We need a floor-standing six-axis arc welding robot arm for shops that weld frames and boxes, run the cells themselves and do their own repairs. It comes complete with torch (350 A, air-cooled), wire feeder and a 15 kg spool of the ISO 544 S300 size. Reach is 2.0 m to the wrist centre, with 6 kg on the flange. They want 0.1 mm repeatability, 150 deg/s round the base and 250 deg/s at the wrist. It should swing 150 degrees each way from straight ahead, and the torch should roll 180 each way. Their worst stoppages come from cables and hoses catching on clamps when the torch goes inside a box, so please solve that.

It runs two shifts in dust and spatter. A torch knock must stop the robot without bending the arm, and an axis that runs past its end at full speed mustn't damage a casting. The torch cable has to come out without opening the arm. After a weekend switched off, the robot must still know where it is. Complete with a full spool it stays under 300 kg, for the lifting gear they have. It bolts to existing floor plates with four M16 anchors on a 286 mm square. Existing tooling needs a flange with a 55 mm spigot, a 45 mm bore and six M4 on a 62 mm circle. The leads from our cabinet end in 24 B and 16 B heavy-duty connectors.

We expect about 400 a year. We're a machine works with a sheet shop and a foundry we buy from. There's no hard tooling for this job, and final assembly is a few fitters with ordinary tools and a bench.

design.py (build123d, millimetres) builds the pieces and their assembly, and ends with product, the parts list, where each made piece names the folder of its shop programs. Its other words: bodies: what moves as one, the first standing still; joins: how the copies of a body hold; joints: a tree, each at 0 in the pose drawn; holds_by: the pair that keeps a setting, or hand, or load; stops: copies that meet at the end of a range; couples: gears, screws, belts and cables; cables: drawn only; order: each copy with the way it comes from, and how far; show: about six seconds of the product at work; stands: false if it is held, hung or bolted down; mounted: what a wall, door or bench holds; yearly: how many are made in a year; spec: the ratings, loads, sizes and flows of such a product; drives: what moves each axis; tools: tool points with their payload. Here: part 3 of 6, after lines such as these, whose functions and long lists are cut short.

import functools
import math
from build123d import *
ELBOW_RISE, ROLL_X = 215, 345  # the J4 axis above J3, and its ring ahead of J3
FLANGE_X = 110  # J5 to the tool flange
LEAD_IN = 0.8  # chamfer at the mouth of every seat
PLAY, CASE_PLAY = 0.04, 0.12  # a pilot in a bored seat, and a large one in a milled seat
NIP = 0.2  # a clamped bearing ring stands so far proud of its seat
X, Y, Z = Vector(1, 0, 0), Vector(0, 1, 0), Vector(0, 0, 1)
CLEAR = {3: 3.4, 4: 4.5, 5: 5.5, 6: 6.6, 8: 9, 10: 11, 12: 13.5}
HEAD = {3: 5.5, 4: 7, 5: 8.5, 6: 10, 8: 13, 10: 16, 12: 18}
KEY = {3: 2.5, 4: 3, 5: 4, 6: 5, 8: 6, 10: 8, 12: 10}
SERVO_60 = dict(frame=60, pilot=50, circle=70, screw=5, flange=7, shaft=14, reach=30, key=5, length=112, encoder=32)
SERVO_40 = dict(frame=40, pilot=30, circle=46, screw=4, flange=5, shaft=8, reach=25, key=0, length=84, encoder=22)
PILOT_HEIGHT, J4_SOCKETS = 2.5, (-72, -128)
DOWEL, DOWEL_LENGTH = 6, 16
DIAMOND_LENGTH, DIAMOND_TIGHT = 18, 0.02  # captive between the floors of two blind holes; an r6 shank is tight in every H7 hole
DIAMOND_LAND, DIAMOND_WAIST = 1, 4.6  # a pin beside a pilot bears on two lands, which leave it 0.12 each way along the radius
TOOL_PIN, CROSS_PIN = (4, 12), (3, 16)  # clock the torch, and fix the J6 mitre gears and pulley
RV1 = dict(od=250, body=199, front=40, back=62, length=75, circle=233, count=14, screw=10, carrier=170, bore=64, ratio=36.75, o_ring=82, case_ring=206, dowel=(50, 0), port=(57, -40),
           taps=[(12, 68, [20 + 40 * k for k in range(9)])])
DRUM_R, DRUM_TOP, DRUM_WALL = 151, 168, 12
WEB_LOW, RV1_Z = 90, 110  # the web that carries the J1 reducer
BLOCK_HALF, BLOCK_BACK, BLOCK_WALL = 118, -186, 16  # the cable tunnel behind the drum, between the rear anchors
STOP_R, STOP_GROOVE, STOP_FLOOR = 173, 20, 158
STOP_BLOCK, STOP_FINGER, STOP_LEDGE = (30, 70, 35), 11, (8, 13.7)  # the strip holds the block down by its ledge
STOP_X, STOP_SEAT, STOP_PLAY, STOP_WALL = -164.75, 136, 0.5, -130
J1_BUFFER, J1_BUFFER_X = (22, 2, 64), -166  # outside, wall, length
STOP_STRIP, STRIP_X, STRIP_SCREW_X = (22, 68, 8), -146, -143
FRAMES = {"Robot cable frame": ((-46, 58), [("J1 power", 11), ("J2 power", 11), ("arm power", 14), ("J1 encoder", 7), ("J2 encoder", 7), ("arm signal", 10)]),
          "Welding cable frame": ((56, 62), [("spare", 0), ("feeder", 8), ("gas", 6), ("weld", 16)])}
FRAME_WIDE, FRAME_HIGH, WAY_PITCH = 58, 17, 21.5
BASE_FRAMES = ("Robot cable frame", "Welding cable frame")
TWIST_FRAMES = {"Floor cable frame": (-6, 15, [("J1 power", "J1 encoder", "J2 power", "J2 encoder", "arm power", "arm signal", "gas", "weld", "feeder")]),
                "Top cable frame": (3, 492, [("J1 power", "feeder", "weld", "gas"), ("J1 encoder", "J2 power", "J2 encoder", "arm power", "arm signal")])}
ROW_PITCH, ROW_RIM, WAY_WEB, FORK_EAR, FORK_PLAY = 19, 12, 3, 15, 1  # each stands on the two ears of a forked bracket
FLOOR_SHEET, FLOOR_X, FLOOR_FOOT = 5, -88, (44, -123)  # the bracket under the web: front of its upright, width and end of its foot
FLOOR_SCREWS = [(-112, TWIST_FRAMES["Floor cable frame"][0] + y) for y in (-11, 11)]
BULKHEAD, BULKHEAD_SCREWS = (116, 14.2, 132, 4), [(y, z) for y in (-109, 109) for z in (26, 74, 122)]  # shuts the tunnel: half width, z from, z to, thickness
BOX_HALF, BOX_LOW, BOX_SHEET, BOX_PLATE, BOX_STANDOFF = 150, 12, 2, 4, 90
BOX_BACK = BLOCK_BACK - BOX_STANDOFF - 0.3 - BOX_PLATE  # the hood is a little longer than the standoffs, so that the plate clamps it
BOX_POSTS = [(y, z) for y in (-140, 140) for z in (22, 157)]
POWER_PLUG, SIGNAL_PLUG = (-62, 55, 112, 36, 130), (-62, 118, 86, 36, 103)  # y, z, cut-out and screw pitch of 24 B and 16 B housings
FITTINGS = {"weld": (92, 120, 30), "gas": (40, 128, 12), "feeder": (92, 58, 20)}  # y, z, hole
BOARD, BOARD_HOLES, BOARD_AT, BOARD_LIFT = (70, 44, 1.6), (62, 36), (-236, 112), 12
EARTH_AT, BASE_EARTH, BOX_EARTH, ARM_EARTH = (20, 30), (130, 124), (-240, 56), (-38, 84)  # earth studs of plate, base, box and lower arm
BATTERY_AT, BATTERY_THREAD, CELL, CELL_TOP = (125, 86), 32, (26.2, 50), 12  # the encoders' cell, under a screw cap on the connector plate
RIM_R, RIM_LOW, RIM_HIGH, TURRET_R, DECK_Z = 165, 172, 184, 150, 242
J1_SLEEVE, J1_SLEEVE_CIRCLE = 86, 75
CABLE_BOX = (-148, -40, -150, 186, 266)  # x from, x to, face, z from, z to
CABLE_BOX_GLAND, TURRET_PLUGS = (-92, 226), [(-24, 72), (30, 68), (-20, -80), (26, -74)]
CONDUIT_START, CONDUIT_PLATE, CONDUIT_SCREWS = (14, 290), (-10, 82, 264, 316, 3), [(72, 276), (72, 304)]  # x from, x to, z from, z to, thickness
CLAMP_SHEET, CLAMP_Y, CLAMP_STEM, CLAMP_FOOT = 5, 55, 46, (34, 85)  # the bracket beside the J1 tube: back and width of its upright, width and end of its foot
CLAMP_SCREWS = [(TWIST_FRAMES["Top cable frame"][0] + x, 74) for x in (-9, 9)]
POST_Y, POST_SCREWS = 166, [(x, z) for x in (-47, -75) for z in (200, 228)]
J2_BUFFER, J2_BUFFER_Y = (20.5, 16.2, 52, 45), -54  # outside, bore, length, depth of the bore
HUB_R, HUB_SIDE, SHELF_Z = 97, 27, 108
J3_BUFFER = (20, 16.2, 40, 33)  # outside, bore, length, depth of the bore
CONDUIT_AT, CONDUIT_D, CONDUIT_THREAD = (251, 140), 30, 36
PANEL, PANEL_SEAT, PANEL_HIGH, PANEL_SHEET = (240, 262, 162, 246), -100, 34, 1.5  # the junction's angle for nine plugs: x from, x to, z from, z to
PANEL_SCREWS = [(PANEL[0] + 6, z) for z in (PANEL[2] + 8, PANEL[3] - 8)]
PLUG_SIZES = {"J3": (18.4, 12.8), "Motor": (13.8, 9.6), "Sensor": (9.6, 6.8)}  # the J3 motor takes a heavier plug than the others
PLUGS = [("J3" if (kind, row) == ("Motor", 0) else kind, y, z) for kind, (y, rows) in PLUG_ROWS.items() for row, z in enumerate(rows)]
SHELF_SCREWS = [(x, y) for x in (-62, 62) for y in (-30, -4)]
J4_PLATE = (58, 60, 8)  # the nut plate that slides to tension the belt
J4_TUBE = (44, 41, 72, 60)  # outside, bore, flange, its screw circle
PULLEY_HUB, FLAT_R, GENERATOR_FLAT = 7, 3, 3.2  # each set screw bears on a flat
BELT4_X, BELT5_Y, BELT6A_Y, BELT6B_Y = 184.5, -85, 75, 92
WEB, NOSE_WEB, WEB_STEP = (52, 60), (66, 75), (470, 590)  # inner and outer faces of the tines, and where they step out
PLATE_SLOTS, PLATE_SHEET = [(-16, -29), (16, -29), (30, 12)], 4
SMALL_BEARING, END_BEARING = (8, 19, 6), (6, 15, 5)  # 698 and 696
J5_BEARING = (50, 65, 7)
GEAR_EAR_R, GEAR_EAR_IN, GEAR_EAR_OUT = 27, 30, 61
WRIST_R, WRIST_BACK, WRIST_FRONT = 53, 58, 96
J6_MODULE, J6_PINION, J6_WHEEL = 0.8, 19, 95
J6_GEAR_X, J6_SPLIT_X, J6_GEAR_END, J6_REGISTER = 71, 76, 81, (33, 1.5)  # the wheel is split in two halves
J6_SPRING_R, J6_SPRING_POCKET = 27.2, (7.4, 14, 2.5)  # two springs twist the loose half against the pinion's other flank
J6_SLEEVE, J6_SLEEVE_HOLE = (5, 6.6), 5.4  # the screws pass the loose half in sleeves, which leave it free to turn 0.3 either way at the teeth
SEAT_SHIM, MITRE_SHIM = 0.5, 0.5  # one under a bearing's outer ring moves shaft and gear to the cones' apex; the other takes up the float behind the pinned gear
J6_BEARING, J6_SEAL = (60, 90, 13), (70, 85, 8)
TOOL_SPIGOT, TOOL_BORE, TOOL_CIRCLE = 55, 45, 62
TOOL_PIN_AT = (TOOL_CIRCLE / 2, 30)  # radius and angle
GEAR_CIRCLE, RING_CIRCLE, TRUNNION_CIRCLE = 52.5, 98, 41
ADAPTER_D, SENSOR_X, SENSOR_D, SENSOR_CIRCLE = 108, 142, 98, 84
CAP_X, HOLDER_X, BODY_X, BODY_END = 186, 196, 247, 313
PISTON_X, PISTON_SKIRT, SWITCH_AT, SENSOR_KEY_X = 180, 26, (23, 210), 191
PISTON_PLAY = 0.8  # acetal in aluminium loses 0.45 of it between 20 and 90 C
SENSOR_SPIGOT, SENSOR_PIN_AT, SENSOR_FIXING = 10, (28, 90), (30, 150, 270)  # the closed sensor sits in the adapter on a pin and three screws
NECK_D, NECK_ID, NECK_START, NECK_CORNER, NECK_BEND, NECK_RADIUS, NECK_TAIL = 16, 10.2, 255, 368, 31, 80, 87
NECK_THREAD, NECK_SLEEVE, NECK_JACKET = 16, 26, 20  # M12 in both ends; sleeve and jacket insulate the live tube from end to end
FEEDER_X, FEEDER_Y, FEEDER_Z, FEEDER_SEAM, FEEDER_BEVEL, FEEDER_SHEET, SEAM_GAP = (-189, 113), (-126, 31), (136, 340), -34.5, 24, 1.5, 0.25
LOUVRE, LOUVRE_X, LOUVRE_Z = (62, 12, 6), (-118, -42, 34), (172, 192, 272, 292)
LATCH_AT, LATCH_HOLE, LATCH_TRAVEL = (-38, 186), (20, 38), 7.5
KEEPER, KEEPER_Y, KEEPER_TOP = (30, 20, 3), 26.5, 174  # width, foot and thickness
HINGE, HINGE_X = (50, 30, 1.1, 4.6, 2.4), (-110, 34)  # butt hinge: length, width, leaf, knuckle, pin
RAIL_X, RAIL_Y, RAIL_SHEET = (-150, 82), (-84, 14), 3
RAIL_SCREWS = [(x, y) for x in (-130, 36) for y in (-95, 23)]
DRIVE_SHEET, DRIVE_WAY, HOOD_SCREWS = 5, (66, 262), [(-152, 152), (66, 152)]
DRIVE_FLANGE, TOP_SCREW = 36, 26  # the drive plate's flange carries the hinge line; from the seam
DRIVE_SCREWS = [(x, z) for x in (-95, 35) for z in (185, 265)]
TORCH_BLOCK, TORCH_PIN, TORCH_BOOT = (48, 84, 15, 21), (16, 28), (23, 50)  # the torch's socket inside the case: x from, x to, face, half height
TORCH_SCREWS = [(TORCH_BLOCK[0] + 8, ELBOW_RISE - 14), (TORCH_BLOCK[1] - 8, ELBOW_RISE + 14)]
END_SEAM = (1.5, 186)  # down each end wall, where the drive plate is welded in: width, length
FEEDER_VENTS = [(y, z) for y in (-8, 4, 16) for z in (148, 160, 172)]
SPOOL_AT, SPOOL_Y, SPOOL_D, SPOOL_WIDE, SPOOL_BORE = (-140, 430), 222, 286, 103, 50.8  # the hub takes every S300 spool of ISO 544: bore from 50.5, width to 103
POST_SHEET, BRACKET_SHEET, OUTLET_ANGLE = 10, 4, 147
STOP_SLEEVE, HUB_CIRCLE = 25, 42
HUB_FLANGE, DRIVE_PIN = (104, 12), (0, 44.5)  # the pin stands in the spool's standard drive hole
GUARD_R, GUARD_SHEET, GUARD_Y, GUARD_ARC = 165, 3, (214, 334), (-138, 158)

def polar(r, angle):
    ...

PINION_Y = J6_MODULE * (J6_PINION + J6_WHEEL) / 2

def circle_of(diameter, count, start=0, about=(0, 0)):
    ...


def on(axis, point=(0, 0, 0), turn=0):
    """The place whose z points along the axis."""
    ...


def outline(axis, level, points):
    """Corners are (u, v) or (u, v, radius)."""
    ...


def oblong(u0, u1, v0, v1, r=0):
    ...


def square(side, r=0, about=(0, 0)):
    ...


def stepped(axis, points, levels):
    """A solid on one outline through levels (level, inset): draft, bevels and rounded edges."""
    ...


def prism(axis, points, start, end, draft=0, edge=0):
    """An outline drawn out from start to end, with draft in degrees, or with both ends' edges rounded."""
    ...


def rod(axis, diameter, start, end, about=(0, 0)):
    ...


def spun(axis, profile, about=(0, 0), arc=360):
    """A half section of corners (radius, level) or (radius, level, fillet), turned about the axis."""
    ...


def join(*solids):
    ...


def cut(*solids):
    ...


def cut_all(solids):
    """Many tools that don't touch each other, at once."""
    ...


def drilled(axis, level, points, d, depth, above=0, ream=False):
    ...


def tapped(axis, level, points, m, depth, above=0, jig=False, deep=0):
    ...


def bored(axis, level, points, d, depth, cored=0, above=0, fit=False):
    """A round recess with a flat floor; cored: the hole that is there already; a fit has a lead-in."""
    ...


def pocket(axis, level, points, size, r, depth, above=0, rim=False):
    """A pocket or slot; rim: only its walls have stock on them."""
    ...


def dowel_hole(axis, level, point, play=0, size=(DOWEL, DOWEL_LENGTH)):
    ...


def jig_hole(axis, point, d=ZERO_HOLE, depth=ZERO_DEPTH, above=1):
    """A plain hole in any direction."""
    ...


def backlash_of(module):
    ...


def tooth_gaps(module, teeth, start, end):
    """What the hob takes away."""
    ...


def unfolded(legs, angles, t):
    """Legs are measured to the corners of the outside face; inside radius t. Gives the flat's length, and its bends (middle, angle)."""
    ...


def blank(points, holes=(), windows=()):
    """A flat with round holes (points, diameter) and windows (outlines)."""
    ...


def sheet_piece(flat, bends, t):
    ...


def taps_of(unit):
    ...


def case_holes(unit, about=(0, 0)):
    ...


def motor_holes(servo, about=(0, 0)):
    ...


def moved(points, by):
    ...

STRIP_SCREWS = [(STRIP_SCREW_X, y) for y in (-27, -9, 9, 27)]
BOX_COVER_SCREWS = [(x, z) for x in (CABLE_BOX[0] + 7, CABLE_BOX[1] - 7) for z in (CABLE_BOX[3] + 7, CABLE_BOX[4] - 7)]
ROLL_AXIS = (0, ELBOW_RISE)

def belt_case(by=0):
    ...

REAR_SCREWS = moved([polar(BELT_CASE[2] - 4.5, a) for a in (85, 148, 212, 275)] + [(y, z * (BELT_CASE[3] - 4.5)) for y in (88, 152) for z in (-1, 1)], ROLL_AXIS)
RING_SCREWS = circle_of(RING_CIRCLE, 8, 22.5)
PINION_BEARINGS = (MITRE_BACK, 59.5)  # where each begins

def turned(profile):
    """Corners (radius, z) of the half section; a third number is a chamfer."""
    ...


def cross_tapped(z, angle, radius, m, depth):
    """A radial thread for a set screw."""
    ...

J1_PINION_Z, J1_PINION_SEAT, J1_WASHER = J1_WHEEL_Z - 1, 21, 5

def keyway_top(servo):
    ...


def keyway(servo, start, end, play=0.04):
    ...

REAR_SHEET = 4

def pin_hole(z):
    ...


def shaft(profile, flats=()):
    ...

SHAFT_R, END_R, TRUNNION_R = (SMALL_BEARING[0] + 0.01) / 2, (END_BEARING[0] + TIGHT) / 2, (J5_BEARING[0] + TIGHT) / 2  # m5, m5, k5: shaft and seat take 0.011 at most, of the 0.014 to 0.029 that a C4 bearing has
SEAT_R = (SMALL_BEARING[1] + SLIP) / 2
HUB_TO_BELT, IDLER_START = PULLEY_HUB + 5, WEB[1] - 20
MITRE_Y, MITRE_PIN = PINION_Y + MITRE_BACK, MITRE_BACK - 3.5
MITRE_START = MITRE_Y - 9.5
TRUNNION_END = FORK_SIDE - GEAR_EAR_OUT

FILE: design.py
def make_trunnion():  # z runs outward from the ear
    r, w, inner, shoulder = TRUNNION_R, SMALL_BEARING[2] + SEAT_SHIM, MITRE_Y - GEAR_EAR_OUT, NOSE_WEB[1] - GEAR_EAR_OUT
    with BuildPart() as trunnion:
        turned([(SEAT_R, -3, 0.4), (13, -3, 0.5), (13, 0), (r, 0, LEAD_IN), (r, shoulder), (27, shoulder), (27, TRUNNION_END, 0.5),
                (SEAT_R, TRUNNION_END, 0.4), (SEAT_R, TRUNNION_END - w), (8, TRUNNION_END - w), (8, inner + w), (SEAT_R, inner + w)])
        drilled(Z, TRUNNION_END, circle_of(TRUNNION_CIRCLE, 4, 45), CLEAR[4], TRUNNION_END + 1)
    return trunnion.part


def make_mitre_shaft():
    with BuildPart() as piece:
        turned([(0, 0), (SHAFT_R, 0, 0.4), (SHAFT_R, 43, 0.4), (0, 43)])
        for y in (PINION_Y + MITRE_PIN, BELT6B_Y - HUB_TO_BELT + PULLEY_HUB / 2):
            pin_hole(y - MITRE_START)
    return piece.part


def make_j6_pinion():  # z as the wrist's x
    tip, shoulder = J6_MODULE * (J6_PINION + 2) / 2, PINION_BEARINGS[1] + SMALL_BEARING[2]
    with BuildPart() as pinion:
        turned([(0, 9), (SHAFT_R, 9, 0.4), (SHAFT_R, shoulder), (5.25, shoulder), (5.25, J6_GEAR_X), (tip, J6_GEAR_X, 0.3), (tip, J6_GEAR_END, 0.3), (0, J6_GEAR_END)])
        pin_hole(MITRE_PIN)
        cut(tooth_gaps(J6_MODULE, J6_PINION, J6_GEAR_X - 1, J6_GEAR_END + 1))
    return pinion.part


def make_pinion_spacer():
    length = PINION_BEARINGS[1] - PINION_BEARINGS[0] - SMALL_BEARING[2]
    return shaft([(4.1, 0), (5.5, 0), (5.5, length), (4.1, length)])


J6_SEAT, RING_SEAT = WRIST_FRONT - J6_BEARING[2], 5


J6_PILOT_R, J6_TIP = (J6_BEARING[0] - 0.03) / 2, J6_MODULE * (J6_WHEEL + 2) / 2
J6_TWIST = math.degrees(2 * backlash_of(J6_MODULE) / (J6_MODULE * J6_WHEEL))  # of each half, until it lies on its flank of the pinion
J6_JOINT = J6_SPLIT_X + J6_REGISTER[1]
GEAR_SCREWS = circle_of(GEAR_CIRCLE, 6, 30)
J6_SPRING = (4.8, 0.8, 7, 13.5, -5, 5)  # 33 N each: 1.8 N m, more than the torch and its cable ask of J6 while it welds


def spring_pockets(axis, way):
    """Each spring lies half in either half of the wheel, and bears on the end of the pocket that lies that way round."""
    wide, long, depth = J6_SPRING_POCKET
    pocket(axis, J6_JOINT, [(side * J6_SPRING_R, side * way * (J6_SPRING[5] - long / 2)) for side in (-1, 1)], (wide, long), 1.5, depth, above=0.2)


def make_j6_wheel():  # z as the wrist's x; its pilot ends short of the flange, so that the screws clamp the bearing
    pilot, bore, seat, floor, end = J6_PILOT_R, TOOL_BORE / 2, J6_REGISTER[0] + 0.03, J6_JOINT, J6_SEAT + 3 - NIP
    with BuildPart() as wheel:
        turned([(bore, floor), (seat, floor), (seat, J6_SPLIT_X, 0.3), (J6_TIP, J6_SPLIT_X, 0.3), (J6_TIP, J6_GEAR_END, 0.3), (34, J6_GEAR_END, 0.6), (34, J6_SEAT), (pilot, J6_SEAT), (pilot, end, 0.5), (bore, end)])
        drilled(-Z, floor, GEAR_SCREWS, CLEAR[3], end + 1 - floor)
        spring_pockets(-Z, 1)
        cut(tooth_gaps(J6_MODULE, J6_WHEEL, J6_SPLIT_X - 1, J6_GEAR_END + 1))
    return wheel.part


def make_j6_split_ring():  # the wheel's loose half, which turns on its spigot and so follows the run-out of the teeth
    bore, spigot, face, end = TOOL_BORE / 2, J6_REGISTER[0], J6_SPLIT_X - 0.1, J6_JOINT
    with BuildPart() as half:
        turned([(bore, J6_GEAR_X, 0.5), (J6_TIP, J6_GEAR_X, 0.3), (J6_TIP, face, 0.3), (spigot, face), (spigot, end, 0.3), (bore, end)])
        drilled(Z, end, GEAR_SCREWS, J6_SLEEVE_HOLE, end + 1 - J6_GEAR_X)
        spring_pockets(Z, -1)
        cut(tooth_gaps(J6_MODULE, J6_WHEEL, J6_GEAR_X - 1, J6_SPLIT_X + 1))
    return half.part


def make_tool_flange():
    seat, r, bore = (J6_BEARING[0] - 0.01) / 2, J6_SEAL[0] / 2, TOOL_BORE / 2
    with BuildPart() as flange:
        turned([(bore, J6_SEAT + 3), (seat, J6_SEAT + 3, 0.5), (seat, WRIST_FRONT), (r, WRIST_FRONT), (r, FLANGE_X, LEAD_IN), (TOOL_SPIGOT / 2, FLANGE_X), (TOOL_SPIGOT / 2, FLANGE_X + 4, 0.5), (bore, FLANGE_X + 4, 0.5)])
        tapped(Z, FLANGE_X, circle_of(TOOL_CIRCLE, 6), 4, 10)
        dowel_hole(Z, FLANGE_X, polar(*TOOL_PIN_AT), size=TOOL_PIN)
        tapped(-Z, J6_SEAT + 3, GEAR_SCREWS, 3, 7.5)
    return flange.part


def make_bearing_ring():
    seal, high = J6_SEAL[1] / 2, J6_SEAL[2] + 2
    with BuildPart() as ring:
        turned([(40, 0), (WRIST_R, 0, 0.5), (WRIST_R, high, 0.5), (seal, high, 0.5), (seal, 2), (40, 2)])
        bored(Z, high, RING_SCREWS, 9, high - RING_SEAT)
        drilled(Z, RING_SEAT, RING_SCREWS, CLEAR[3], RING_SEAT + 1)
        jig_hole(-Y, (0, -WRIST_R, high / 2))  # zero of J6
    return ring.part


SENSOR_BORE, SPRING_SEAT = 74, SENSOR_X + 3
SENSOR_SCREWS, SENSOR_SCREW_X = circle_of(SENSOR_CIRCLE, 6, 30), SENSOR_X + 5
ADAPTER_FLOOR, FIXING_X, FIXING_TIP = SENSOR_X - SENSOR_SPIGOT - 1, SENSOR_X - SENSOR_SPIGOT / 2 - 0.5, SENSOR_BORE / 2 - 3


def make_torch_adapter():
    r, seat, socket = ADAPTER_D / 2, (TOOL_SPIGOT + PLAY) / 2, (SENSOR_BORE + CASE_PLAY) / 2
    with BuildPart() as adapter:
        turned([(18, FLANGE_X + 4.5), (seat, FLANGE_X + 4.5), (seat, FLANGE_X, 0.5), (r, FLANGE_X, 1), (r, SENSOR_X, 2), (socket, SENSOR_X, 0.5), (socket, ADAPTER_FLOOR), (18, ADAPTER_FLOOR)])
        bored(Z, ADAPTER_FLOOR, circle_of(TOOL_CIRCLE, 6), 8, ADAPTER_FLOOR - FLANGE_X - 12)
        drilled(-Z, FLANGE_X, circle_of(TOOL_CIRCLE, 6), CLEAR[4], 13)
        dowel_hole(-Z, FLANGE_X, polar(*TOOL_PIN_AT), PLAY / 2, TOOL_PIN)
        dowel_hole(Z, ADAPTER_FLOOR, polar(*SENSOR_PIN_AT), size=TOOL_PIN)
        bored(Z, SENSOR_X, circle_of(ADAPTER_D + 1, 6), 10, 14)  # notches round the rim
        for angle in SENSOR_FIXING:
            cross_tapped(FIXING_X, angle, r, 5, r - socket + 2)
        jig_hole(-Y, (0, -r, FLANGE_X + 7))  # zero of J6
    return adapter.part


def make_sensor_housing():
    """A cup, which the cap shuts round spring, piston and holder: the sensor comes off as one."""
    r, bore, back = SENSOR_D / 2, SENSOR_BORE / 2, SENSOR_X - SENSOR_SPIGOT
    with BuildPart() as housing:
        turned([(18, back, 1), (bore, back, 0.5), (bore, SENSOR_X), (r - 2, SENSOR_X), (r - 2, SENSOR_X + 10), (r, SENSOR_X + 12), (r, CAP_X - 16), (r - 2, CAP_X - 14), (r - 2, CAP_X, 0.4),
                (bore, CAP_X, 0.5), (bore, SPRING_SEAT), (18, SPRING_SEAT, 1)])
        drilled(Z, CAP_X, SENSOR_SCREWS, CLEAR[4], CAP_X - SENSOR_X + 1)
        bored(-Z, SENSOR_X, SENSOR_SCREWS, 8, SENSOR_SCREW_X - SENSOR_X)
        tapped(-Z, back, [polar(*SWITCH_AT)], 5, SPRING_SEAT - back + 2)
        dowel_hole(-Z, back, polar(*SENSOR_PIN_AT), PLAY / 2, TOOL_PIN)
        for angle in SENSOR_FIXING:
            way = Vector(*polar(1, angle), 0)
            jig_hole(way, way * bore + Z * FIXING_X, 5.2, bore - FIXING_TIP - 0.4)  # the screw's tip bears in its cone
        for way in (Vector(*p, 0) for p in circle_of(2, 3)):
            jig_hole(way, way * (r - 2) + Z * (SENSOR_X + 6), depth=2.5)  # for a pin spanner
    return housing.part


def make_sensor_cap():
    r, lip = SENSOR_D / 2, SENSOR_D / 2 - 2 + PLAY
    with BuildPart() as cap:
        turned([(lip, CAP_X - 3), (r, CAP_X - 3), (r, CAP_X + 20, 1), (34, CAP_X + 32), (32.5, CAP_X + 32), (30, HOLDER_X + 4), (SENSOR_BORE / 2, HOLDER_X - 3), (SENSOR_BORE / 2, CAP_X), (lip, CAP_X)])
        tapped(-Z, CAP_X, SENSOR_SCREWS, 4, 17.5)
        drilled(-X, -r, [(0, SENSOR_KEY_X)], DOWEL, 14, ream=True)  # for the pin that keeps the torch from turning
    return cap.part


def make_sensor_piston():
    r, skirt = (SENSOR_BORE - PISTON_PLAY) / 2, PISTON_X - PISTON_SKIRT
    return shaft([(18, PISTON_X, 0.5), (34.5, PISTON_X), (34.5, skirt, 0.5), (r, skirt, 0.5), (r, PISTON_X + 8, 0.5), (18, PISTON_X + 8, 0.5)])


# Springs: outside, wire, working coils, free length, from, to
# The sensor's gives 140 N. The holder tips on one rim and lifts the piston at the other, 72 away: 10 N m, and 15 with the greased piston's friction.
# The cap's screws bite 2 mm before it is loaded.
SENSOR_SPRING = (68, 5, 2.5, 49, SPRING_SEAT, PISTON_X)
SPOOL_SPRING = (28, 2.5, 4, 50, SPOOL_Y + 47, SPOOL_Y + 72.3)  # 145 N on the cork washer: 0.8 N m


def coil(spring):
    """The room that its coils fill."""
    outside, wire, _, _, start, end = spring
    with BuildPart() as piece:
        add(spun(Z, oblong(outside / 2 - wire, outside / 2, 0, end - start)))
    return piece.part


def make_sensor_spring():
    return coil(SENSOR_SPRING)


def make_j6_spring():
    return coil(J6_SPRING)


def make_spool_spring():
    return coil(SPOOL_SPRING)


HOLDER_SCREW_X, HOLDER_SCREWS, BODY_PIN_X, NECK_SCREW_X = BODY_X - 10, (30, 150, 270), BODY_X - 4.5, NECK_START + 12
LOCK_SCREW_X = BODY_X - 15  # its head stands on top of the holder


def make_torch_holder():
    with BuildPart() as holder:
        turned([(16, PISTON_X + 8), (36, PISTON_X + 8, 0.5), (36, HOLDER_X - 2), (29, HOLDER_X + 5), (29, BODY_X, 1.5), (20 + PLAY / 2, BODY_X, 0.5), (20 + PLAY / 2, BODY_X - 26), (16, BODY_X - 26)])
        for angle in HOLDER_SCREWS:
            cross_tapped(HOLDER_SCREW_X, angle, 29, 5, 12)
        cross_tapped(LOCK_SCREW_X, 90, 29, 4, 12)
        pocket(Y, 29, [(0, BODY_X - 2)], (TOOL_PIN[0] + PLAY, 14), 2, 10)  # takes the torch body's pin
        pocket(-X, -36, [(0, HOLDER_X - 3)], (DOWEL + PLAY, 26), 3, 3.5)  # slides on the cap's pin
    return holder.part


def make_torch_body():
    bore = NECK_SLEEVE / 2
    with BuildPart() as body:
        turned([(bore, BODY_X - 25, 0.5), (20, BODY_X - 25, LEAD_IN), (20, BODY_X), (25, BODY_X), (25, BODY_X + 30), (17, BODY_END, 0.5), (bore, BODY_END, 0.5)])
        cross_tapped(NECK_SCREW_X, 0, 25, 6, 15)
        drilled(Y, 20, [(0, BODY_PIN_X)], TOOL_PIN[0], 9, ream=True)
        pocket(Y, 25, [(0, BODY_X + 29)], (28, 46), 4, 2.5)  # a flat on top
    return body.part


def make_neck_sleeve():
    r, bore = (NECK_SLEEVE - 0.1) / 2, (NECK_D + 0.2) / 2
    with BuildPart() as sleeve:
        turned([(bore, NECK_START), (r, NECK_START, 0.5), (r, BODY_END), (r + 1.5, BODY_END), (r + 1.5, BODY_END + 2, 0.5), (bore, BODY_END + 2)])
        pocket(X, NECK_SLEEVE / 2, [(0, NECK_SCREW_X)], (24, 10), 4, 1)
    return sleeve.part


def neck_tube(outside, bore, start=0):
    with BuildPart() as tube:
        with BuildLine(Plane.XZ) as path:
            FilletPolyline((start, 0), (NECK_CORNER - NECK_START, 0), moved([polar(NECK_TAIL, -NECK_BEND)], (NECK_CORNER - NECK_START, 0))[0], radius=NECK_RADIUS)
        with BuildSketch(Plane.YZ.offset(start)):
            Circle(outside / 2)
            Circle(bore / 2, mode=Mode.SUBTRACT)
        sweep(path=path.line)
    return tube.part


def make_torch_neck():
    with BuildPart() as neck:
        add(neck_tube(NECK_D, NECK_ID))
        cut(rod(X, 12, -1, NECK_THREAD), rod(X, 12, NECK_TAIL - NECK_THREAD, NECK_TAIL + 1).moved(Pos(NECK_CORNER - NECK_START, 0, 0) * Rot(0, NECK_BEND, 0)))
    return neck.part


AXLE_Y = POST_Y + POST_SHEET + BRACKET_SHEET
HUB_Y, HUB_SCREWS = SPOOL_Y - HUB_FLANGE[1], circle_of(HUB_CIRCLE, 3, 90)


def make_spool_axle():
    shoulder, length = HUB_Y - 3 - AXLE_Y, SPOOL_SPRING[5] - AXLE_Y
    with BuildPart() as axle:
        turned([(0, 0), (20, 0, 0.5), (20, shoulder, 0.5), (9.96, shoulder), (9.96, length, 1), (0, length)])
        tapped(-Z, 0, [(0, 0)], 10, 19)
        tapped(Z, length, [(0, 0)], 10, 21)
    return axle.part


def make_spool_hub():
    r, length, floor = SPOOL_BORE / 2 - 0.25, SPOOL_Y + SPOOL_WIDE - HUB_Y, SPOOL_SPRING[4] - 2 - HUB_Y
    rim, thick = HUB_FLANGE[0] / 2, HUB_FLANGE[1]
    with BuildPart() as hub:
        turned([(10.05, 0, 0.5), (rim, 0, 0.5), (rim, thick, 0.5), (r, thick), (r, length, 1), (16, length, 0.5), (16, floor), (10.05, floor)])
        tapped(Z, length, HUB_SCREWS, 4, 11)
        tapped(-Z, 0, [DRIVE_PIN], 5, thick + 2, jig=True)
    return hub.part


# ======== Milled from bar ========
STOP_PEG = (J1_BUFFER_X - STOP_X, J1_BUFFER[0] / 2)  # the head of a screw in each end of the block holds a tube


def make_stop_block():
    (long, wide, high), (ledge, ledge_top) = STOP_BLOCK, STOP_LEDGE
    with BuildPart() as block:
        with Locations((0, 0, high / 2)):
            Box(long, wide, high)
        pocket(Z, high, [(0, side * (STOP_FINGER + wide / 2 + 2) / 2) for side in (-1, 1)], (long + 14, wide / 2 + 2), 6, high - STOP_FLOOR + STOP_SEAT)
        pocket(Z, high, [(long / 2, 0)], (2 * ledge, wide + 14), 6, high - ledge_top)
        for side in (Y, -Y):
            tapped(side, side.Y * wide / 2, [STOP_PEG], 10, 18, jig=True)
    return block.part


def make_stop_strip():
    long, wide, high = STOP_STRIP
    with BuildPart() as strip:
        with Locations((0, 0, high / 2)):
            Box(long, wide, high)
        drilled(Z, high, moved(STRIP_SCREWS, (-STRIP_X, 0)), CLEAR[6], high + 1)
    return strip.part


def make_j1_buffer():
    outside, wall, length = J1_BUFFER
    with BuildPart() as tube:
        with BuildSketch():
            Circle(outside / 2)
            Circle(outside / 2 - wall, mode=Mode.SUBTRACT)
        extrude(amount=length)
    return tube.part


def buffer_cup(outside, bore, length, depth):
    """Its mouth sits on the head of a screw, and its floor spreads the blow on the aluminium dog."""
    with BuildPart() as cup:
        turned([(0, 0), (outside / 2, 0, 0.3), (outside / 2, length, 0.5), (0, length)])
        drilled(-Z, 0, [(0, 0)], bore, depth)
    return cup.part


def make_j2_buffer():
    return buffer_cup(*J2_BUFFER)


def make_j3_buffer():
    return buffer_cup(*J3_BUFFER)


def make_j4_motor_plate():
    long, wide, high = J4_PLATE
    with BuildPart() as plate:
        with Locations((0, 0, high / 2)):
            Box(long, wide, high)
        bored(Z, high, [(0, 0)], 36, high + 0.5)
        tapped(Z, high, motor_holes(SERVO_60), 5, high + 2)
        tapped(X, long / 2, [(0, high / 2)], 4, 14)
    return plate.part


# ======== Sheet: each flat, its bends and its thickness; holes of a screw's own size are tapped ========
BOX_DEPTH, BOX_HIGH = BLOCK_BACK - BOX_BACK - BOX_PLATE, DRUM_TOP - BOX_LOW


def corners_of(centre, size):
    return [(centre[0] + x * size[0] / 2, centre[1] + y * size[1] / 2) for x in (-1, 1) for y in (-1, 1)]


def plug_screws(plug):
    return corners_of(plug[:2], (plug[4], plug[3] - 4))


def frame_sizes(name):
    """Length, window and screws of a cable frame, about its middle."""
    row = len(FRAMES[name][1]) / 2 * WAY_PITCH
    return row + 37, oblong(-row / 2 - 1.5, row / 2 + 1.5, -21, 21, 3), corners_of((0, 0), (row + 25, 32))


def frame_ways(name, about=None):
    """Where each cable passes the frame, and its diameter."""
    (middle, cables), count = FRAMES[name], len(FRAMES[name][1]) // 2
    u, v = about or middle
    return {what: (u + (k % count - (count - 1) / 2) * WAY_PITCH, v + (k // count - 0.5) * WAY_PITCH, d) for k, (what, d) in enumerate(cables) if d}


def frame_screws(name):
    return moved(frame_sizes(name)[2], FRAMES[name][0])


CABLE_D = {what: d for _, cables in FRAMES.values() for what, d in cables}


def row_width(cables):
    return sum(CABLE_D[what] + WAY_WEB for what in cables) - WAY_WEB


def twist_sizes(name):
    """Length, bottom and top of a slim frame."""
    _, z, rows = TWIST_FRAMES[name]
    return max(map(row_width, rows)) + 2 * (FORK_PLAY + FORK_EAR), z - ROW_RIM, z + (len(rows) - 1) * ROW_PITCH + ROW_RIM


def twist_ways(name):
    """Where each cable passes it."""
    middle, z, rows = TWIST_FRAMES[name]
    start = middle - max(map(row_width, rows)) / 2
    return {what: (start + row_width(row[:k + 1]) - CABLE_D[what] / 2, z + tier * ROW_PITCH) for tier, row in enumerate(rows) for k, what in enumerate(row)}


def twist_screws(name):
    long, low, high = twist_sizes(name)
    return [(TWIST_FRAMES[name][0] + side * (long - FORK_EAR) / 2, (low + high) / 2) for side in (-1, 1)]


FEEDER_LONG, FEEDER_HIGH = FEEDER_X[1] - FEEDER_X[0], FEEDER_Z[1] - FEEDER_Z[0]
FEET = [(x, y) for x in (FEEDER_X[0] + 20, FEEDER_X[1] - 16) for y in (FEEDER_Y[0] + 14, FEEDER_Y[1] - 14)]
FEEDER_PORTS = {"torch": (0, ELBOW_RISE, 30), "weld": (-96, 258, 25), "gas": (-96, 180, 12), "control": (-96, 215, 20)}  # y, z, hole in the front wall
DRIVE_MOTOR, TORCH_CLAMP_X = (-30, 228), TORCH_BLOCK[1] - TORCH_PIN[1] / 2
BRACKET_REACH, BRACKET_WIDE = GUARD_R + GUARD_SHEET + BRACKET_SHEET, 60
GUARD_SCREWS, OUTLET_Y = ((-1, GUARD_Y[0] + 10), (1, GUARD_Y[0] + 15), (1, GUARD_Y[1] - 15)), SPOOL_Y + SPOOL_WIDE / 2  # (end of the bracket, y)
BRACKET_PIN = 30


def flat_box_hood():
    length, bends = unfolded([BOX_HIGH, 2 * BOX_HALF, BOX_HIGH], [90, 90], BOX_SHEET)
    return oblong(0, length, 0, BOX_DEPTH), [], [], bends, BOX_SHEET


def flat_box_floor():
    holes = [(corners_of(BOARD_AT, BOARD_HOLES), CLEAR[3]), ([BOX_EARTH], CLEAR[6])]
    return oblong(BOX_BACK + BOX_PLATE, BLOCK_BACK, BOX_SHEET - BOX_HALF, BOX_HALF - BOX_SHEET), holes, [], [], BOX_SHEET


def flat_connector_plate():
    plugs = (POWER_PLUG, SIGNAL_PLUG)
    holes = [(BOX_POSTS, CLEAR[5]), ([EARTH_AT], 6), ([BATTERY_AT], BATTERY_THREAD + 0.4), *((plug_screws(p), 4) for p in plugs), *(([(y, z)], d + 0.4) for y, z, d in FITTINGS.values())]
    return oblong(-BOX_HALF, BOX_HALF, BOX_LOW, DRUM_TOP, 4), holes, [oblong(y - w / 2, y + w / 2, z - h / 2, z + h / 2, 2) for y, z, w, h, _ in plugs], [], BOX_PLATE


def flat_turret_cover():
    return oblong(*CABLE_BOX[:2], *CABLE_BOX[3:], 5), [(BOX_COVER_SCREWS, CLEAR[4]), ([CABLE_BOX_GLAND], 32.4)], [], [], 2


def flat_conduit_plate():
    return oblong(*CONDUIT_PLATE[:4], 5), [(CONDUIT_SCREWS, CLEAR[5]), ([CONDUIT_START], CONDUIT_THREAD + 0.4)], [], [], CONDUIT_PLATE[4]


def flat_bulkhead():
    half, low, high, t = BULKHEAD
    holes = [(BULKHEAD_SCREWS, CLEAR[5]), *((frame_screws(name), 5) for name in BASE_FRAMES)]
    return oblong(-half, half, low, high, 3), holes, [moved(frame_sizes(name)[1], FRAMES[name][0]) for name in BASE_FRAMES], [], t


def forked_bracket(frame, legs, foot, stem, screws, t):
    """A foot, and an upright that ends in a fork: the harness is laid in from the open end, with its plugs on."""
    (length, bends), (long, low, high) = unfolded(legs, [90], t), twist_sizes(frame)
    root, gap = length - (high - low), long / 2 - FORK_EAR
    waist = [(bends[0][0] + 3 * t, foot / 2, 6), (bends[0][0] + 6 * t, stem / 2, 6)] * (stem > foot)
    side = [(0, foot / 2, 4), *waist, (root - 2 * FORK_EAR, stem / 2, 6), (root - FORK_EAR, long / 2, 6), (length, long / 2, 3), (length, gap, 3), (root, gap, 3)]
    ears = [((root + length) / 2, v - TWIST_FRAMES[frame][0]) for v, _ in twist_screws(frame)]
    return side + [(u, -v, r) for u, v, r in side[::-1]], [(screws, CLEAR[6]), (ears, 5)], [], bends, t


def flat_floor_bracket():
    frame, (foot, toe) = "Floor cable frame", FLOOR_FOOT
    screws = [(x - toe, y - TWIST_FRAMES[frame][0]) for x, y in FLOOR_SCREWS]
    return forked_bracket(frame, [FLOOR_X - toe, WEB_LOW - twist_sizes(frame)[1]], foot, foot, screws, FLOOR_SHEET)

def flat_clamp_bracket():  # its narrow foot stands between the grease plugs
    frame, (foot, toe), t = "Top cable frame", CLAMP_FOOT, CLAMP_SHEET
    screws = [(toe - y, x - TWIST_FRAMES[frame][0]) for x, y in CLAMP_SCREWS]
    return forked_bracket(frame, [toe - CLAMP_Y + t, twist_sizes(frame)[2] - DECK_Z], foot, CLAMP_STEM, screws, t)


def flat_plug_panel():
    x0, x1, z0, z1 = PANEL
    length, bends = unfolded([x1 + PANEL_SHEET - x0, PANEL_HIGH], [90], PANEL_SHEET)
    up = lambda y: length - PANEL_HIGH + PANEL_SEAT - y
    windows = [oblong(up(y) - h / 2 - 0.1, up(y) + h / 2 + 0.1, z - w / 2 - 0.1, z + w / 2 + 0.1) for kind, y, z in PLUGS for w, h in [PLUG_SIZES[kind]]]
    return oblong(0, length, z0, z1, 2), [(moved(PANEL_SCREWS, (-x0, 0)), CLEAR[4])], windows, bends, PANEL_SHEET


def flat_rear_plate():
    return belt_case(), [(REAR_SCREWS, CLEAR[4]), ([ROLL_AXIS], J4_TUBE[0] + 0.4), (circle_of(J4_TUBE[3], 4, 45, ROLL_AXIS), 4)], [], [], REAR_SHEET


def flat_wrist_motor_plate():
    slots = [oblong(x - 4.75, x + 4.75, y - 2.25, y + 2.25, 2.25) for x, y in PLATE_SLOTS]
    return oblong(-25, 38.5, -35, 23, 5), [([(0, 0)], SERVO_40["pilot"] + 0.3), (motor_holes(SERVO_40)[::2], 4)], slots, [], PLATE_SHEET


def flat_feeder_rail():
    high, t = FEEDER_Z[0] - SHELF_Z, RAIL_SHEET
    length, bends = unfolded([20 + t, high, RAIL_Y[1] - RAIL_Y[0], high, 17 + t], [-90, 90, 90, -90], t)
    floor = lambda y: (bends[1][0] + bends[2][0]) / 2 + y - sum(RAIL_Y) / 2
    flange = lambda y: y - RAIL_Y[0] + 20 if y < 0 else length - (RAIL_Y[1] + 17 - y)
    return oblong(0, length, -RAIL_X[1], -RAIL_X[0], 3), [([(floor(y), -x) for x, y in SHELF_SCREWS], CLEAR[6]), ([(flange(y), -x) for x, y in RAIL_SCREWS], CLEAR[5]),
                                                                  ([((bends[2][0] + bends[3][0]) / 2, -x) for x in range(RAIL_X[0] + 21, RAIL_X[1], 38)], CLEAR[4])], [], bends, t


def flat_feeder_frame():
    t = FEEDER_SHEET
    length, bends = unfolded([FEEDER_HIGH - t, FEEDER_LONG, FEEDER_HIGH - t], [90, 90], t)
    y0, y1, bevel = FEEDER_Y[0] + t, FEEDER_Y[1] - t, FEEDER_BEVEL - t * (2 - math.sqrt(2))
    (wide, long), middle = END_SEAM, FEEDER_SEAM - DRIVE_SHEET / 2
    seam = [(0, middle + wide / 2, 0), (long, middle + wide / 2, 0), (long, middle - wide / 2, 0), (0, middle - wide / 2, 0)]
    end = [(bevel, y1, 2), (0, y1 - bevel, 2), *seam, (0, y0 + bevel, 2), (bevel, y0, 2)]
    floor, down = lambda points: [(length / 2 + x - sum(FEEDER_X) / 2, y) for x, y in points], lambda z: FEEDER_Z[1] - t - z
    holes = [(floor(RAIL_SCREWS), CLEAR[5]), (floor(FEET), CLEAR[4]), ([(down(ELBOW_RISE), 0)], 12.4), ([(length - down(z), y) for y, z in FEEDER_VENTS], CLEAR[4]),
             *(([(length - down(z), y)], d + 0.4) for y, z, d in FEEDER_PORTS.values())]
    return end + [(length - x, y, r) for x, y, r in end[::-1]], holes, [], bends, t


def feeder_side(top):
    return unfolded([FEEDER_HIGH - FEEDER_BEVEL, FEEDER_BEVEL * math.sqrt(2), top - FEEDER_BEVEL - SEAM_GAP], [-45, -45], FEEDER_SHEET)


def flat_feeder_cover():
    length, bends = feeder_side(FEEDER_SEAM - FEEDER_Y[0])
    return oblong(0, length, -FEEDER_X[1], -FEEDER_X[0]), [([(z - FEEDER_Z[0], -x) for x, z in HOOD_SCREWS] + [(length + SEAM_GAP - TOP_SCREW, -x) for x in HINGE_X], CLEAR[5])], [], bends, FEEDER_SHEET


def flat_feeder_door():
    (length, bends), (x, z), (w, h) = feeder_side(FEEDER_Y[1] - FEEDER_SEAM), LATCH_AT, LATCH_HOLE
    return oblong(0, length, *FEEDER_X), [], [oblong(z - FEEDER_Z[0] - h / 2, z - FEEDER_Z[0] + h / 2, x - w / 2, x + w / 2, 1)], bends, FEEDER_SHEET


def flat_keeper():
    wide, foot, t = KEEPER
    length, bends = unfolded([foot, KEEPER_TOP - FEEDER_Z[0] - FEEDER_SHEET], [90], t)
    return oblong(0, length, -wide / 2, wide / 2, 2), [], [], bends, t


def flat_drive_plate():
    t = FEEDER_SHEET
    length, bends = unfolded([FEEDER_HIGH - 2 * t, DRIVE_FLANGE], [90], DRIVE_SHEET)
    wall = lambda points: [(z - FEEDER_Z[0] - t, -x) for x, z in points]
    holes = [(wall(DRIVE_SCREWS + TORCH_SCREWS + HOOD_SCREWS) + [(length - DRIVE_FLANGE + TOP_SCREW, -x) for x in HINGE_X], 5), (wall([DRIVE_MOTOR]), 66), (wall([DRIVE_WAY]), 30)]
    return oblong(0, length, t - FEEDER_X[1], -t - FEEDER_X[0], 4), holes, [], bends, DRIVE_SHEET


def flat_spool_post():
    shape = [(-88, 187, 4), (-34, 187, 4), (-34, 412, 20), (-150, 478, 30), (-196, 462, 20), (-186, 404, 30), (-88, 372, 30)]
    return shape, [(POST_SCREWS, CLEAR[8]), ([SPOOL_AT], CLEAR[10]), (moved([polar(BRACKET_PIN, OUTLET_ANGLE)], SPOOL_AT), 6)], [], [], POST_SHEET


BRACKET_LIPS = (GUARD_Y[0] + 22 - AXLE_Y + BRACKET_SHEET, GUARD_Y[1] - AXLE_Y + BRACKET_SHEET)


def flat_guard_bracket():
    t, back = BRACKET_SHEET, AXLE_Y - BRACKET_SHEET
    length, bends = unfolded([BRACKET_LIPS[0], 2 * BRACKET_REACH, BRACKET_LIPS[1]], [90, 90], t)
    middle, lip = (bends[0][0] + bends[1][0]) / 2, lambda end, y: BRACKET_LIPS[0] - (y - back) if end < 0 else length - BRACKET_LIPS[1] + y - back
    narrow = [(0, 12, 3), (middle - 40, 12, 20), (middle, BRACKET_WIDE / 2, 20), (length, BRACKET_WIDE / 2, 3)]
    holes = [([(middle, 0)], CLEAR[10]), ([(middle + BRACKET_PIN, 0)], CLEAR[6]), ([(lip(*s), 0) for s in GUARD_SCREWS], 4), ([(lip(1, OUTLET_Y), 0)], 12.4)]
    return narrow + [(x, -y, r) for x, y, r in narrow[::-1]], holes, [], bends, t


def flat_pinion_washer():
    return square(30, 14.9), [([(0, 0)], CLEAR[6])], [], [], J1_WASHER


def flat_spool_cap():
    """With the screws slack, it turns off over their heads."""
    keyhole = [(-2.3, -7, 2), (2.3, -7, 2), (2.3, 13, 0.5), (4.2, 13, 1), (4.2, 37, 3), (-4.2, 39, 3), (-4.2, 13, 1), (-2.3, 13, 0.5)]
    return square(62, 30.9), [([(0, 0)], 26)], [[(*polar(HUB_CIRCLE / 2 + out, 90 + 120 * k + a), r) for out, a, r in keyhole] for k in range(3)], [], 2


def flat_brake_washer():
    return square(40, 19.9), [([(0, 0)], 20.4)], [], [], 3


def flat_dust_ring():
    """Its bore wipes the trunnion, in front of the J5 bearing."""
    return square(108, 53.9), [([(0, 0)], J5_BEARING[0] - 0.3)], [], [], 4


def sheet(flat):
    points, holes, windows, bends, t = flat()
    return sheet_piece(blank(points, holes, windows), bends, t)


def make_box_hood():
    return sheet(flat_box_hood)


def make_box_floor():
    return sheet(flat_box_floor)


def make_connector_plate():
    return sheet(flat_connector_plate)


def make_turret_cover():
    return sheet(flat_turret_cover)


def make_conduit_plate():
    return sheet(flat_conduit_plate)


def make_bulkhead():
    return sheet(flat_bulkhead)


def make_floor_bracket():
    return sheet(flat_floor_bracket)


def make_clamp_bracket():
    return sheet(flat_clamp_bracket)


def make_plug_panel():
    return sheet(flat_plug_panel)


def make_rear_plate():
    return sheet(flat_rear_plate)


def make_wrist_motor_plate():
    return sheet(flat_wrist_motor_plate)


def make_feeder_rail():
    return sheet(flat_feeder_rail)


def make_feeder_frame():
    return sheet(flat_feeder_frame)


def make_feeder_door():
    return sheet(flat_feeder_door)


def make_keeper():
    return sheet(flat_keeper)


def make_drive_plate():
    return sheet(flat_drive_plate)


def make_spool_post():
    return sheet(flat_spool_post)


def make_guard_bracket():
    return sheet(flat_guard_bracket)


def make_pinion_washer():
    return sheet(flat_pinion_washer)


def make_spool_cap():
    return sheet(flat_spool_cap)


def make_brake_washer():
    return sheet(flat_brake_washer)


def make_dust_ring():
    return sheet(flat_dust_ring)


LOUVRES = [(z - FEEDER_Z[0], -x) for z in LOUVRE_Z for x in LOUVRE_X]


def make_feeder_cover():
    (long, wide, high), t = LOUVRE, FEEDER_SHEET

    def hood(z):
        return Solid.make_loft([outline(Z, z, oblong(-wide / 2, wide / 2, -long / 2, long / 2)), outline(Z, z + high, oblong(-wide / 2, 0.02 - wide / 2, high - long / 2, long / 2 - high))], ruled=True)

    with BuildPart() as cover:
        add(sheet(flat_feeder_cover))
        add([hood(t).moved(Pos(*p, 0)) for p in LOUVRES])
        cut_all(hood(0).moved(Pos(*p, 0)) for p in LOUVRES)
    return cover.part


GUARD_HOLES = [*((OUTLET_ANGLE - 180 * (end < 0), y, CLEAR[4]) for end, y in GUARD_SCREWS), (OUTLET_ANGLE, OUTLET_Y, 42)]


def make_spool_guard():
    """About z, from its first edge on +x; z runs inward from its outer rim."""
    with BuildPart() as guard:
        add(spun(Z, oblong(GUARD_R, GUARD_R + GUARD_SHEET, 0, GUARD_Y[1] - GUARD_Y[0]), arc=GUARD_ARC[1] - GUARD_ARC[0]))
        cut_all(rod(X, d, GUARD_R - 5, GUARD_R + 5, (0, GUARD_Y[1] - y)).rotate(Axis.Z, angle - GUARD_ARC[0]) for angle, y, d in GUARD_HOLES)
    return guard.part


def make_battery_board():
    with BuildPart() as board:
        with BuildSketch():
            Rectangle(*BOARD[:2])
            with GridLocations(*BOARD_HOLES, 2, 2):
                Circle(1.6, mode=Mode.SUBTRACT)
        extrude(amount=BOARD[2])
    return board.part


# ======== Bought parts, to their catalogue sizes ========
def hexagon(flats, start, end):
    return prism(Z, circle_of(flats / math.cos(math.pi / 6), 6), start, end)


def bought_part(solids, less=()):
    with BuildPart() as part:
        join(*solids)
        cut(*less)
    return part.part


def cap_screw(m, length):
    r = HEAD[m] / 2
    return bought_part([spun(Z, [(0, -length), (0.42 * m, -length), (m / 2, 0.08 * m - length), (m / 2, 0), (r, 0), (r, 0.9 * m), (r - 0.1 * m, m), (0, m)])], [hexagon(KEY[m], 0.45 * m, m + 1)])


def set_screw(m, length):
    return bought_part([spun(Z, [(0, -length), (0.38 * m, -length), (m / 2, 0.12 * m - length), (m / 2, 0), (0, 0)])], [hexagon(m / 2, -0.4 * m, 1)])


def nut(m, flats, high, insert=0):
    return bought_part([hexagon(flats, 0, high)] + ([spun(Z, [(0, high), (0.47 * flats, high), (0.4 * flats, insert), (0, insert)])] if insert else []), [rod(Z, m, -1, 9)])


def dowel(d, length):
    r = d / 2
    return bought_part([spun(Z, [(0, 0), (0.9 * r, 0), (r, d / 6), (r, length - d / 6), (0.9 * r, length), (0, length)])])


def diamond_pin():
    """A round shank, a grinding relief, and a head that is cut back toward +x and -x."""
    land, waist, r, half = DIAMOND_LAND / 2, DIAMOND_WAIST / 2, DOWEL / 2, DIAMOND_LENGTH / 2
    edge = math.sqrt(r * r - land * land)
    relief = [(land, edge), (waist, 0), (land, -edge), (land, -DOWEL), (DOWEL, -DOWEL), (DOWEL, DOWEL), (land, DOWEL)]
    shank, tip, lead = r + DIAMOND_TIGHT / 2, 0.9 * r, DOWEL / 6
    outline = [(0, 0), (tip, 0), (shank, lead), (shank, half), (r - 1, half), (r - 1, half + 1), (r, half + 1), (r, DIAMOND_LENGTH - lead), (tip, DIAMOND_LENGTH), (0, DIAMOND_LENGTH)]
    return bought_part([spun(Z, outline)], [prism(Z, relief, half + 0.5, DIAMOND_LENGTH + 1).rotate(Axis.Z, a) for a in (0, 180)])


def ring(bore, outside, wide):
    return bought_part([spun(Z, oblong(bore / 2, outside / 2, 0, wide))])


def inner_ring(size):
    """Balls, cage and shields are left out."""
    return ring(size[0], size[0] + 0.32 * (size[1] - size[0]), size[2])


def outer_ring(size):
    return ring(size[0] + 0.32 * (size[1] - size[0]) + 0.1, size[1], size[2])


ROLLER_PITCH, ROLLER_HALF = 74.2 / 2, 4.9 * 0.707


def crossed_roller_outer():
    p, h, (_, outside, wide) = ROLLER_PITCH + 0.25, ROLLER_HALF, J6_BEARING
    with BuildPart() as race:
        add(spun(Z, [(p, 0), (outside / 2, 0), (outside / 2, wide), (p, wide), (p, wide / 2 + h), (p + h, wide / 2), (p, wide / 2 - h)]))
        chamfer(race.edges().filter_by(GeomType.CIRCLE).group_by(SortBy.RADIUS)[-1], wide * 0.05)
        cut(spun(Z, oblong(outside / 2 - 0.4, outside / 2 + 0.4, 0.48 * wide, 0.52 * wide)))
    return race.part


def crossed_roller_inner():
    """The row of rollers is one ridge on this ring."""
    p, h, (bore, _, wide) = ROLLER_PITCH, ROLLER_HALF, J6_BEARING
    with BuildPart() as race:
        add(spun(Z, [(bore / 2, 0), (p - 0.25, 0), (p - 0.25, wide / 2 - h), (p, wide / 2 - h), (p + h, wide / 2), (p, wide / 2 + h), (p - 0.25, wide / 2 + h), (p - 0.25, wide), (bore / 2, wide)]))
        chamfer(race.edges().filter_by(GeomType.CIRCLE).group_by(SortBy.RADIUS)[0], wide * 0.05)
    return race.part


def lip_seal(size):
    r, out, wide = size[0] / 2, size[1] / 2, size[2]
    return bought_part([spun(Z, [(r, 2), (r + 1.5, wide), (out, wide), (out, 0), (out - 1.5, 0), (out - 1.5, wide - 2), (r + 3, wide - 2), (r + 2, 1), (r, 1)])])


def o_ring(bore, cord):
    return bought_part([Solid.make_torus((bore + cord) / 2, cord / 2)])


def servo_holes(servo):
    return motor_holes(servo)[::2] if servo is SERVO_40 else motor_holes(servo)


def servo_sockets(servo):
    """z, diameter and reach of the power and the encoder socket, which look along +x."""
    behind_flange, power, encoder = servo.get("sockets", (0, 0, 0))
    return [(-behind_flange, 34, power), (-servo["length"] - 0.45 * servo["encoder"], 28, encoder)] if power else []


def servo_stator(servo):
    """Flange on z = 0, body below it: laminated frame with relieved corners, brake, encoder housing and sockets."""
    f, h, length, end = servo["flange"], servo["frame"] / 2, servo["length"], servo["length"] + servo["encoder"]
    n = servo["circle"] / 2 / math.sqrt(2) - HEAD[servo["screw"]] / 2 - 0.03 * h
    side = [(h, -n, 0.03 * h), (h, n, 0.03 * h), (n, n, 0.12 * h)]
    frame = [(x * c - y * s, x * s + y * c, r) for c, s in ((1, 0), (0, 1), (-1, 0), (0, -1)) for x, y, r in side]
    solids = [prism(Z, square(2 * h, 0.3 * h if h == 65 else 0.1 * h), -f, 0), prism(Z, frame, -length, -f), rod(Z, servo["pilot"], 0, PILOT_HEIGHT)]
    less = [rod(Z, CLEAR[servo["screw"]], -f - 1, 1, p) for p in servo_holes(servo)]
    less += [rod(Z, servo["shaft"] + 3.1, -f - 5, 5), rod(Z, h + 0.6, -0.6 * length - 0.3, -f - 3.7)]
    if servo_sockets(servo):
        e = 0.68 * h if h < 80 else 0.46 * h
        solids += [prism(Z, square(2 * e, 0.3 * e), 12 - end, -length), spun(Z, [(0, -end), (0.9 * e, -end, 4), (0.9 * e, 13 - end), (0, 13 - end)])]
        for z, d, reach in servo_sockets(servo):
            solids += [prism(X, square(d + 6, 4, (0, z)), 0.4 * h, reach - 30) if z < -length else prism(X, square(d + 10, 4, (0, z)), h - 2, reach - 30), rod(X, d, reach - 31, reach, (0, z))]
            less += [rod(X, d - 6, reach - 12, reach + 1, (0, z))]
        ribs = [prism(Z, oblong(h - 2.5, h + 1, y - 0.02 * h, y + 0.02 * h), -0.66 * length, -f - 6) for k in range(4) for y in (s * (n - 0.09 * h - 0.085 * h * k) for s in (-1, 1))]
        ties = [cap_screw(4, 1).moved(on(-Z, (*p, -length))) for p in corners_of((0, 0), (1.5 * n, 1.74 * h))]
        solids += [Compound(ties)]
        less += [Compound([r.rotate(Axis.Z, a) for r in ribs for a in (90, 180, 270)]), spun(Z, oblong(0.62 * e, 0.68 * e, -end - 1, 1 - end))]
    else:
        solids += [stepped(Z, [(x * h, y * h, 0.1 * h) for x, y in ((1, -0.35), (1, 0.35), (0.35, 1), (-0.35, 1), (-1, 0.35), (-1, -0.35), (-0.35, -1), (0.35, -1))], [(-length, 0), (2 - end, 0), (-end, 2)])]
        solids += [prism(Y, square(18, 2, (0, z)), h - 2, h + 10) for z in J4_SOCKETS if servo is SERVO_60]
    return bought_part(solids, less)


def draw_screw(servo):
    return {35: 8, 22: 6, 14: 5}.get(servo["shaft"])


def servo_rotor(servo):
    d, reach, key, f = servo["shaft"], servo["reach"], servo["key"], servo["flange"]
    solids = [spun(Z, [(0, -0.6 * servo["length"]), (servo["frame"] / 4, -0.6 * servo["length"]), (servo["frame"] / 4, -f - 4), (d / 2 + 1.5, -f - 4), (d / 2 + 1.5, 3), (d / 2, 3), (d / 2, reach - 0.5), (d / 2 - 0.5, reach), (0, reach)])]
    if key:
        solids.append(prism(Z, oblong(0, keyway_top(servo) - 0.2, -key / 2, key / 2), 0.35 * reach, reach - 3))
    return bought_part(solids, [rod(Z, draw_screw(servo), reach - 19, reach + 1) if key else prism(Z, oblong(FLAT_R, d, -d, d), 4, reach + 1)])


def cycloidal_case(unit):
    r, body, front, back = unit["carrier"] / 2 + 0.05, unit["body"] / 2, -unit["front"], -unit["back"]
    first = -3 if unit is RV1 else -6
    section = [(r, first), (body - 1, first), (body, first - 1), (body, front), (unit["od"] / 2, front), (unit["od"] / 2, back), (body, back), (body, 1 - unit["length"]), (body - 1, -unit["length"]),
               (r, -unit["length"]), (r, back + 6), (r + 6, back + 6), (r + 6, -14), (r, -14)]
    return bought_part([spun(Z, section)], [Compound([rod(Z, CLEAR[unit["screw"]], back - 1, front + 1, p) for p in case_holes(unit)])])


INPUT_SEAT, INPUT_END = -41, -10  # the motor shaft's tip, and the pinion's end, from the output face


def cycloidal_carrier(unit, servo=None):
    r, back, room = unit["carrier"] / 2, -unit["back"], (servo["shaft"] + 14 if servo else J1_SLEEVE + 0.1) / 2
    step = INPUT_SEAT + 2.5 if servo else -28
    section = [(unit["bore"] / 2, 0), (r - 0.5, 0), (r, -0.5), (r, -14.1), (r + 5.9, -14.1), (r + 5.9, back + 6.1), (r, back + 6.1), (r, 2 - unit["length"]), (room, 2 - unit["length"]), (room, step), (unit["bore"] / 2, step)]
    holes = [rod(Z, m, -2 * m - 3, 1, p) for m, points in taps_of(unit) for p in points] + [rod(Z, DOWEL + PLAY, -10, 1, polar(unit["dowel"][0], unit["dowel"][1]))]
    if servo:
        return bought_part([spun(Z, section)], [Compound(holes), rod(Z, 10, -unit["length"], 1, polar(*unit["port"]))])
    drain = rod(Z, 8, -22, 1, (unit["port"][0], 0)) + rod(X, 7, unit["port"][0], r + 7, (0, -18))  # from under the discs, at the lower main bearing
    return bought_part([spun(Z, section)], [Compound(holes), rod(Z, J1_SLEEVE + 8.2, -42.1, step), drain.rotate(Axis.Z, -unit["port"][1])])


def cycloidal_pinion(unit, servo):
    r, stem, top = servo["shaft"] / 2, unit["bore"] / 2 - 0.5, INPUT_SEAT - servo["reach"] + 4
    hole = CLEAR[draw_screw(servo)] / 2
    section = [(hole, INPUT_END), (stem, INPUT_END), (stem, INPUT_SEAT + 2), (r + 6.5, INPUT_SEAT + 2), (r + 6.5, top), (r + 0.01, top), (r + 0.01, INPUT_SEAT), (hole, INPUT_SEAT)]
    return bought_part([spun(Z, section)], [keyway(servo, top - 1, INPUT_SEAT)])
